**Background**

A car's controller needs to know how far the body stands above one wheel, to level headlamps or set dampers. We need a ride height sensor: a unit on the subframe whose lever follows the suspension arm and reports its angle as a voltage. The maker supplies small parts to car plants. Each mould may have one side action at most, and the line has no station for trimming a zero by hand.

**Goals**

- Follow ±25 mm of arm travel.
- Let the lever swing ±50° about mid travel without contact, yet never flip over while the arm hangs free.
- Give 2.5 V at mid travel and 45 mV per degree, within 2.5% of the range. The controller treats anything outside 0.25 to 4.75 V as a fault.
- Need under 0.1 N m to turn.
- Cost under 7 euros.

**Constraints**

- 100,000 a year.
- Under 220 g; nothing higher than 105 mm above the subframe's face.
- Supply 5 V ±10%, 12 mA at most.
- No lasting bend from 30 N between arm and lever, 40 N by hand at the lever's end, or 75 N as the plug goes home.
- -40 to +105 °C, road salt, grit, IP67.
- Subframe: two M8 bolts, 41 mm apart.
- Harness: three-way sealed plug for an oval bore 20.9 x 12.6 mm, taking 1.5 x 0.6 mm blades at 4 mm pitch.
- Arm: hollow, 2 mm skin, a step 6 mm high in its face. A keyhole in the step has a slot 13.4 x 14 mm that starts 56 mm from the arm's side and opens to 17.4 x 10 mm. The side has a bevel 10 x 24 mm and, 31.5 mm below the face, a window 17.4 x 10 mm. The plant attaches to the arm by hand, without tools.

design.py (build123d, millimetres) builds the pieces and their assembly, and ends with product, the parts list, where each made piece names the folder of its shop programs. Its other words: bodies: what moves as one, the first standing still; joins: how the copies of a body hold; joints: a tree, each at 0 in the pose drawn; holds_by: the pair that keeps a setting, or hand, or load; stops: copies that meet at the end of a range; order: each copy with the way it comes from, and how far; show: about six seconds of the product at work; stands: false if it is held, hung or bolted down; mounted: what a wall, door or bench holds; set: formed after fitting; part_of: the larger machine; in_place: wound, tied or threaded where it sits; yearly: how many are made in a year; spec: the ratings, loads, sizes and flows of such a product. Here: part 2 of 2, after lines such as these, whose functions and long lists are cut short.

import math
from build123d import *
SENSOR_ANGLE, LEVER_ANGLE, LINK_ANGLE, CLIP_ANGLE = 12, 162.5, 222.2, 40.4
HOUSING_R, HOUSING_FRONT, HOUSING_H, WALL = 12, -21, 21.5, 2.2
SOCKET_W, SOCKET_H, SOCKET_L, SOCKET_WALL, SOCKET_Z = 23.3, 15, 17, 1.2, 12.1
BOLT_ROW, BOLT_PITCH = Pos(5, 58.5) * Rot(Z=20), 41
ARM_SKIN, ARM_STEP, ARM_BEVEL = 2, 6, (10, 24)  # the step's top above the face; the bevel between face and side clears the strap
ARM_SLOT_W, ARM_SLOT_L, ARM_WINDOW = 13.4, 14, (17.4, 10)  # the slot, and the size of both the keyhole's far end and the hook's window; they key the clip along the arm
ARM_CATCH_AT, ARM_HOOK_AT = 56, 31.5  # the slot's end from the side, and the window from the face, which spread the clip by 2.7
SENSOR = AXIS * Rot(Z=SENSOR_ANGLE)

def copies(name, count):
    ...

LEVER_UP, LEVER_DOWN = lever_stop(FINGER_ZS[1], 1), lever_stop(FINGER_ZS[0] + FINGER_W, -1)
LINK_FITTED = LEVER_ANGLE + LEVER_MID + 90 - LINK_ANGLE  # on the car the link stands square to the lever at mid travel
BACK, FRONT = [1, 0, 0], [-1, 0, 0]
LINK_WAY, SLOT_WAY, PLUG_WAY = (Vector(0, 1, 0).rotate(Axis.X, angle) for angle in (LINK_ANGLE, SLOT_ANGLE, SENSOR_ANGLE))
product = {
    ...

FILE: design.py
    "order": [
        {"put": ["Bracket-1"]},
        {"group": "sensor", "steps": [
            {"put": [*copies("Terminal", 3), *copies("Insert", 2)]},
            {"put": ["Housing-1"], "from": BACK, "travel": 25},
            {"group": "electronics", "steps": [{"put": ["Circuit board-1"]}, {"put": ["Hall chip-1"], "from": FRONT, "travel": 10}]},
            {"put": ["@electronics"], "from": FRONT, "travel": 25},
            {"put": ["Potting-1"], "in_place": "poured"},  # cured while the room is still open
            {"group": "drive", "steps": [
                {"put": ["Bush seat-1"]},
                {"put": ["Cover-1"], "from": FRONT, "travel": 15},
                {"put": ["Bush-1"], "from": BACK, "travel": 15},
                {"put": ["Shaft seal-1"], "from": FRONT, "travel": 10},
                {"group": "spindle", "steps": [{"put": ["Shaft-1"]}, {"put": ["Thrust washer-1"], "from": BACK, "travel": 25}]},
                {"put": ["@spindle"], "from": FRONT, "travel": 30},  # a sleeve over the groove guards the seal's lip
                {"put": ["Washer-1"], "from": BACK, "travel": 15},
                {"put": ["Securing ring-1"], "from": Vector(0, -1, 0).rotate(Axis.X, LEVER_ANGLE), "travel": 15},
                {"put": ["Rotor-1"], "from": BACK, "travel": 10},
                {"put": ["Magnet-1"], "from": BACK, "travel": 10}]},
            {"put": ["@drive"], "from": FRONT, "travel": 25},  # with the lever still off, the whole seam is melted at once and pressed home
            {"group": "arm", "steps": [
                {"put": ["Lever sleeve-1"]},
                {"put": ["Lever-1"], "from": FRONT, "travel": 10},
                {"put": ["Lever stud-1"], "from": FRONT, "travel": 10}]},
            {"put": ["@arm"], "from": FRONT, "travel": 15},  # drawn on by its screw, so that nothing pushes the magnet toward the chip
            {"put": ["Hub washer-1"], "from": FRONT, "travel": 10},
            {"put": ["Hub screw-1"], "from": FRONT, "travel": 15}]},
        {"put": ["@sensor"], "from": SLOT_WAY, "travel": 50},
        {"put": copies("Screw", 2), "from": FRONT, "travel": 15},
        {"group": "link", "steps": [
            {"put": ["Link rod-1"]},
            {"put": ["Link end-1"], "from": -LINK_WAY, "travel": 15},
            {"put": ["Link end-2"], "from": LINK_WAY, "travel": 15}]},
        {"put": ["@link"], "from": FRONT, "travel": 20},  # both studs' grooves are packed with silicone grease first
        {"group": "strap", "steps": [{"put": ["Clip-1"]}, {"put": ["Clip stud-1"], "from": BACK, "travel": 10}]},
        {"put": ["@strap"], "from": FRONT, "travel": 20},
    ],
    # the suspension carries the clip up and down without turning it
    "show": [{"move": {"lever": lever, "link": link - lever, "clip": -link}, "seconds": 1.5}
             for lever, link in ((LEVER_UP, LINK_FITTED), (LEVER_DOWN, LINK_FITTED), (LEVER_UP, LINK_FITTED), (0, 0))],
    "spec": {"volts": 5, "watts": 0.05, "ip": 67,
             "mates": [["Bracket-1", f"holes {BOLT_PITCH}"],
                       ["Clip-1", f"hollow suspension arm with a skin of {ARM_SKIN} and a step {ARM_STEP} high in its face; in the step a keyhole, whose slot, {ARM_SLOT_W} x {ARM_SLOT_L}, "
                                  f"starts {ARM_CATCH_AT} from the side and opens to {ARM_WINDOW[0]} x {ARM_WINDOW[1]}; in the side, under a bevel {ARM_BEVEL[0]} x {ARM_BEVEL[1]}, "
                                  f"a window of that size {ARM_HOOK_AT} below the face"]],
             "loads": [{"joint": "lever", "newton_metres": 0.1}, {"on": "Clip stud-1", "newtons": 30, "way": LINK_WAY},
                       {"joint": "lever", "newtons": 40},  # a hand swings the lever against a finger
                       {"on": "Housing-1", "newtons": 75, "way": PLUG_WAY, "at": (SENSOR * Pos(HOUSING_FRONT, 0, SOCKET_Z)).position}]},  # the plug is pushed home
}
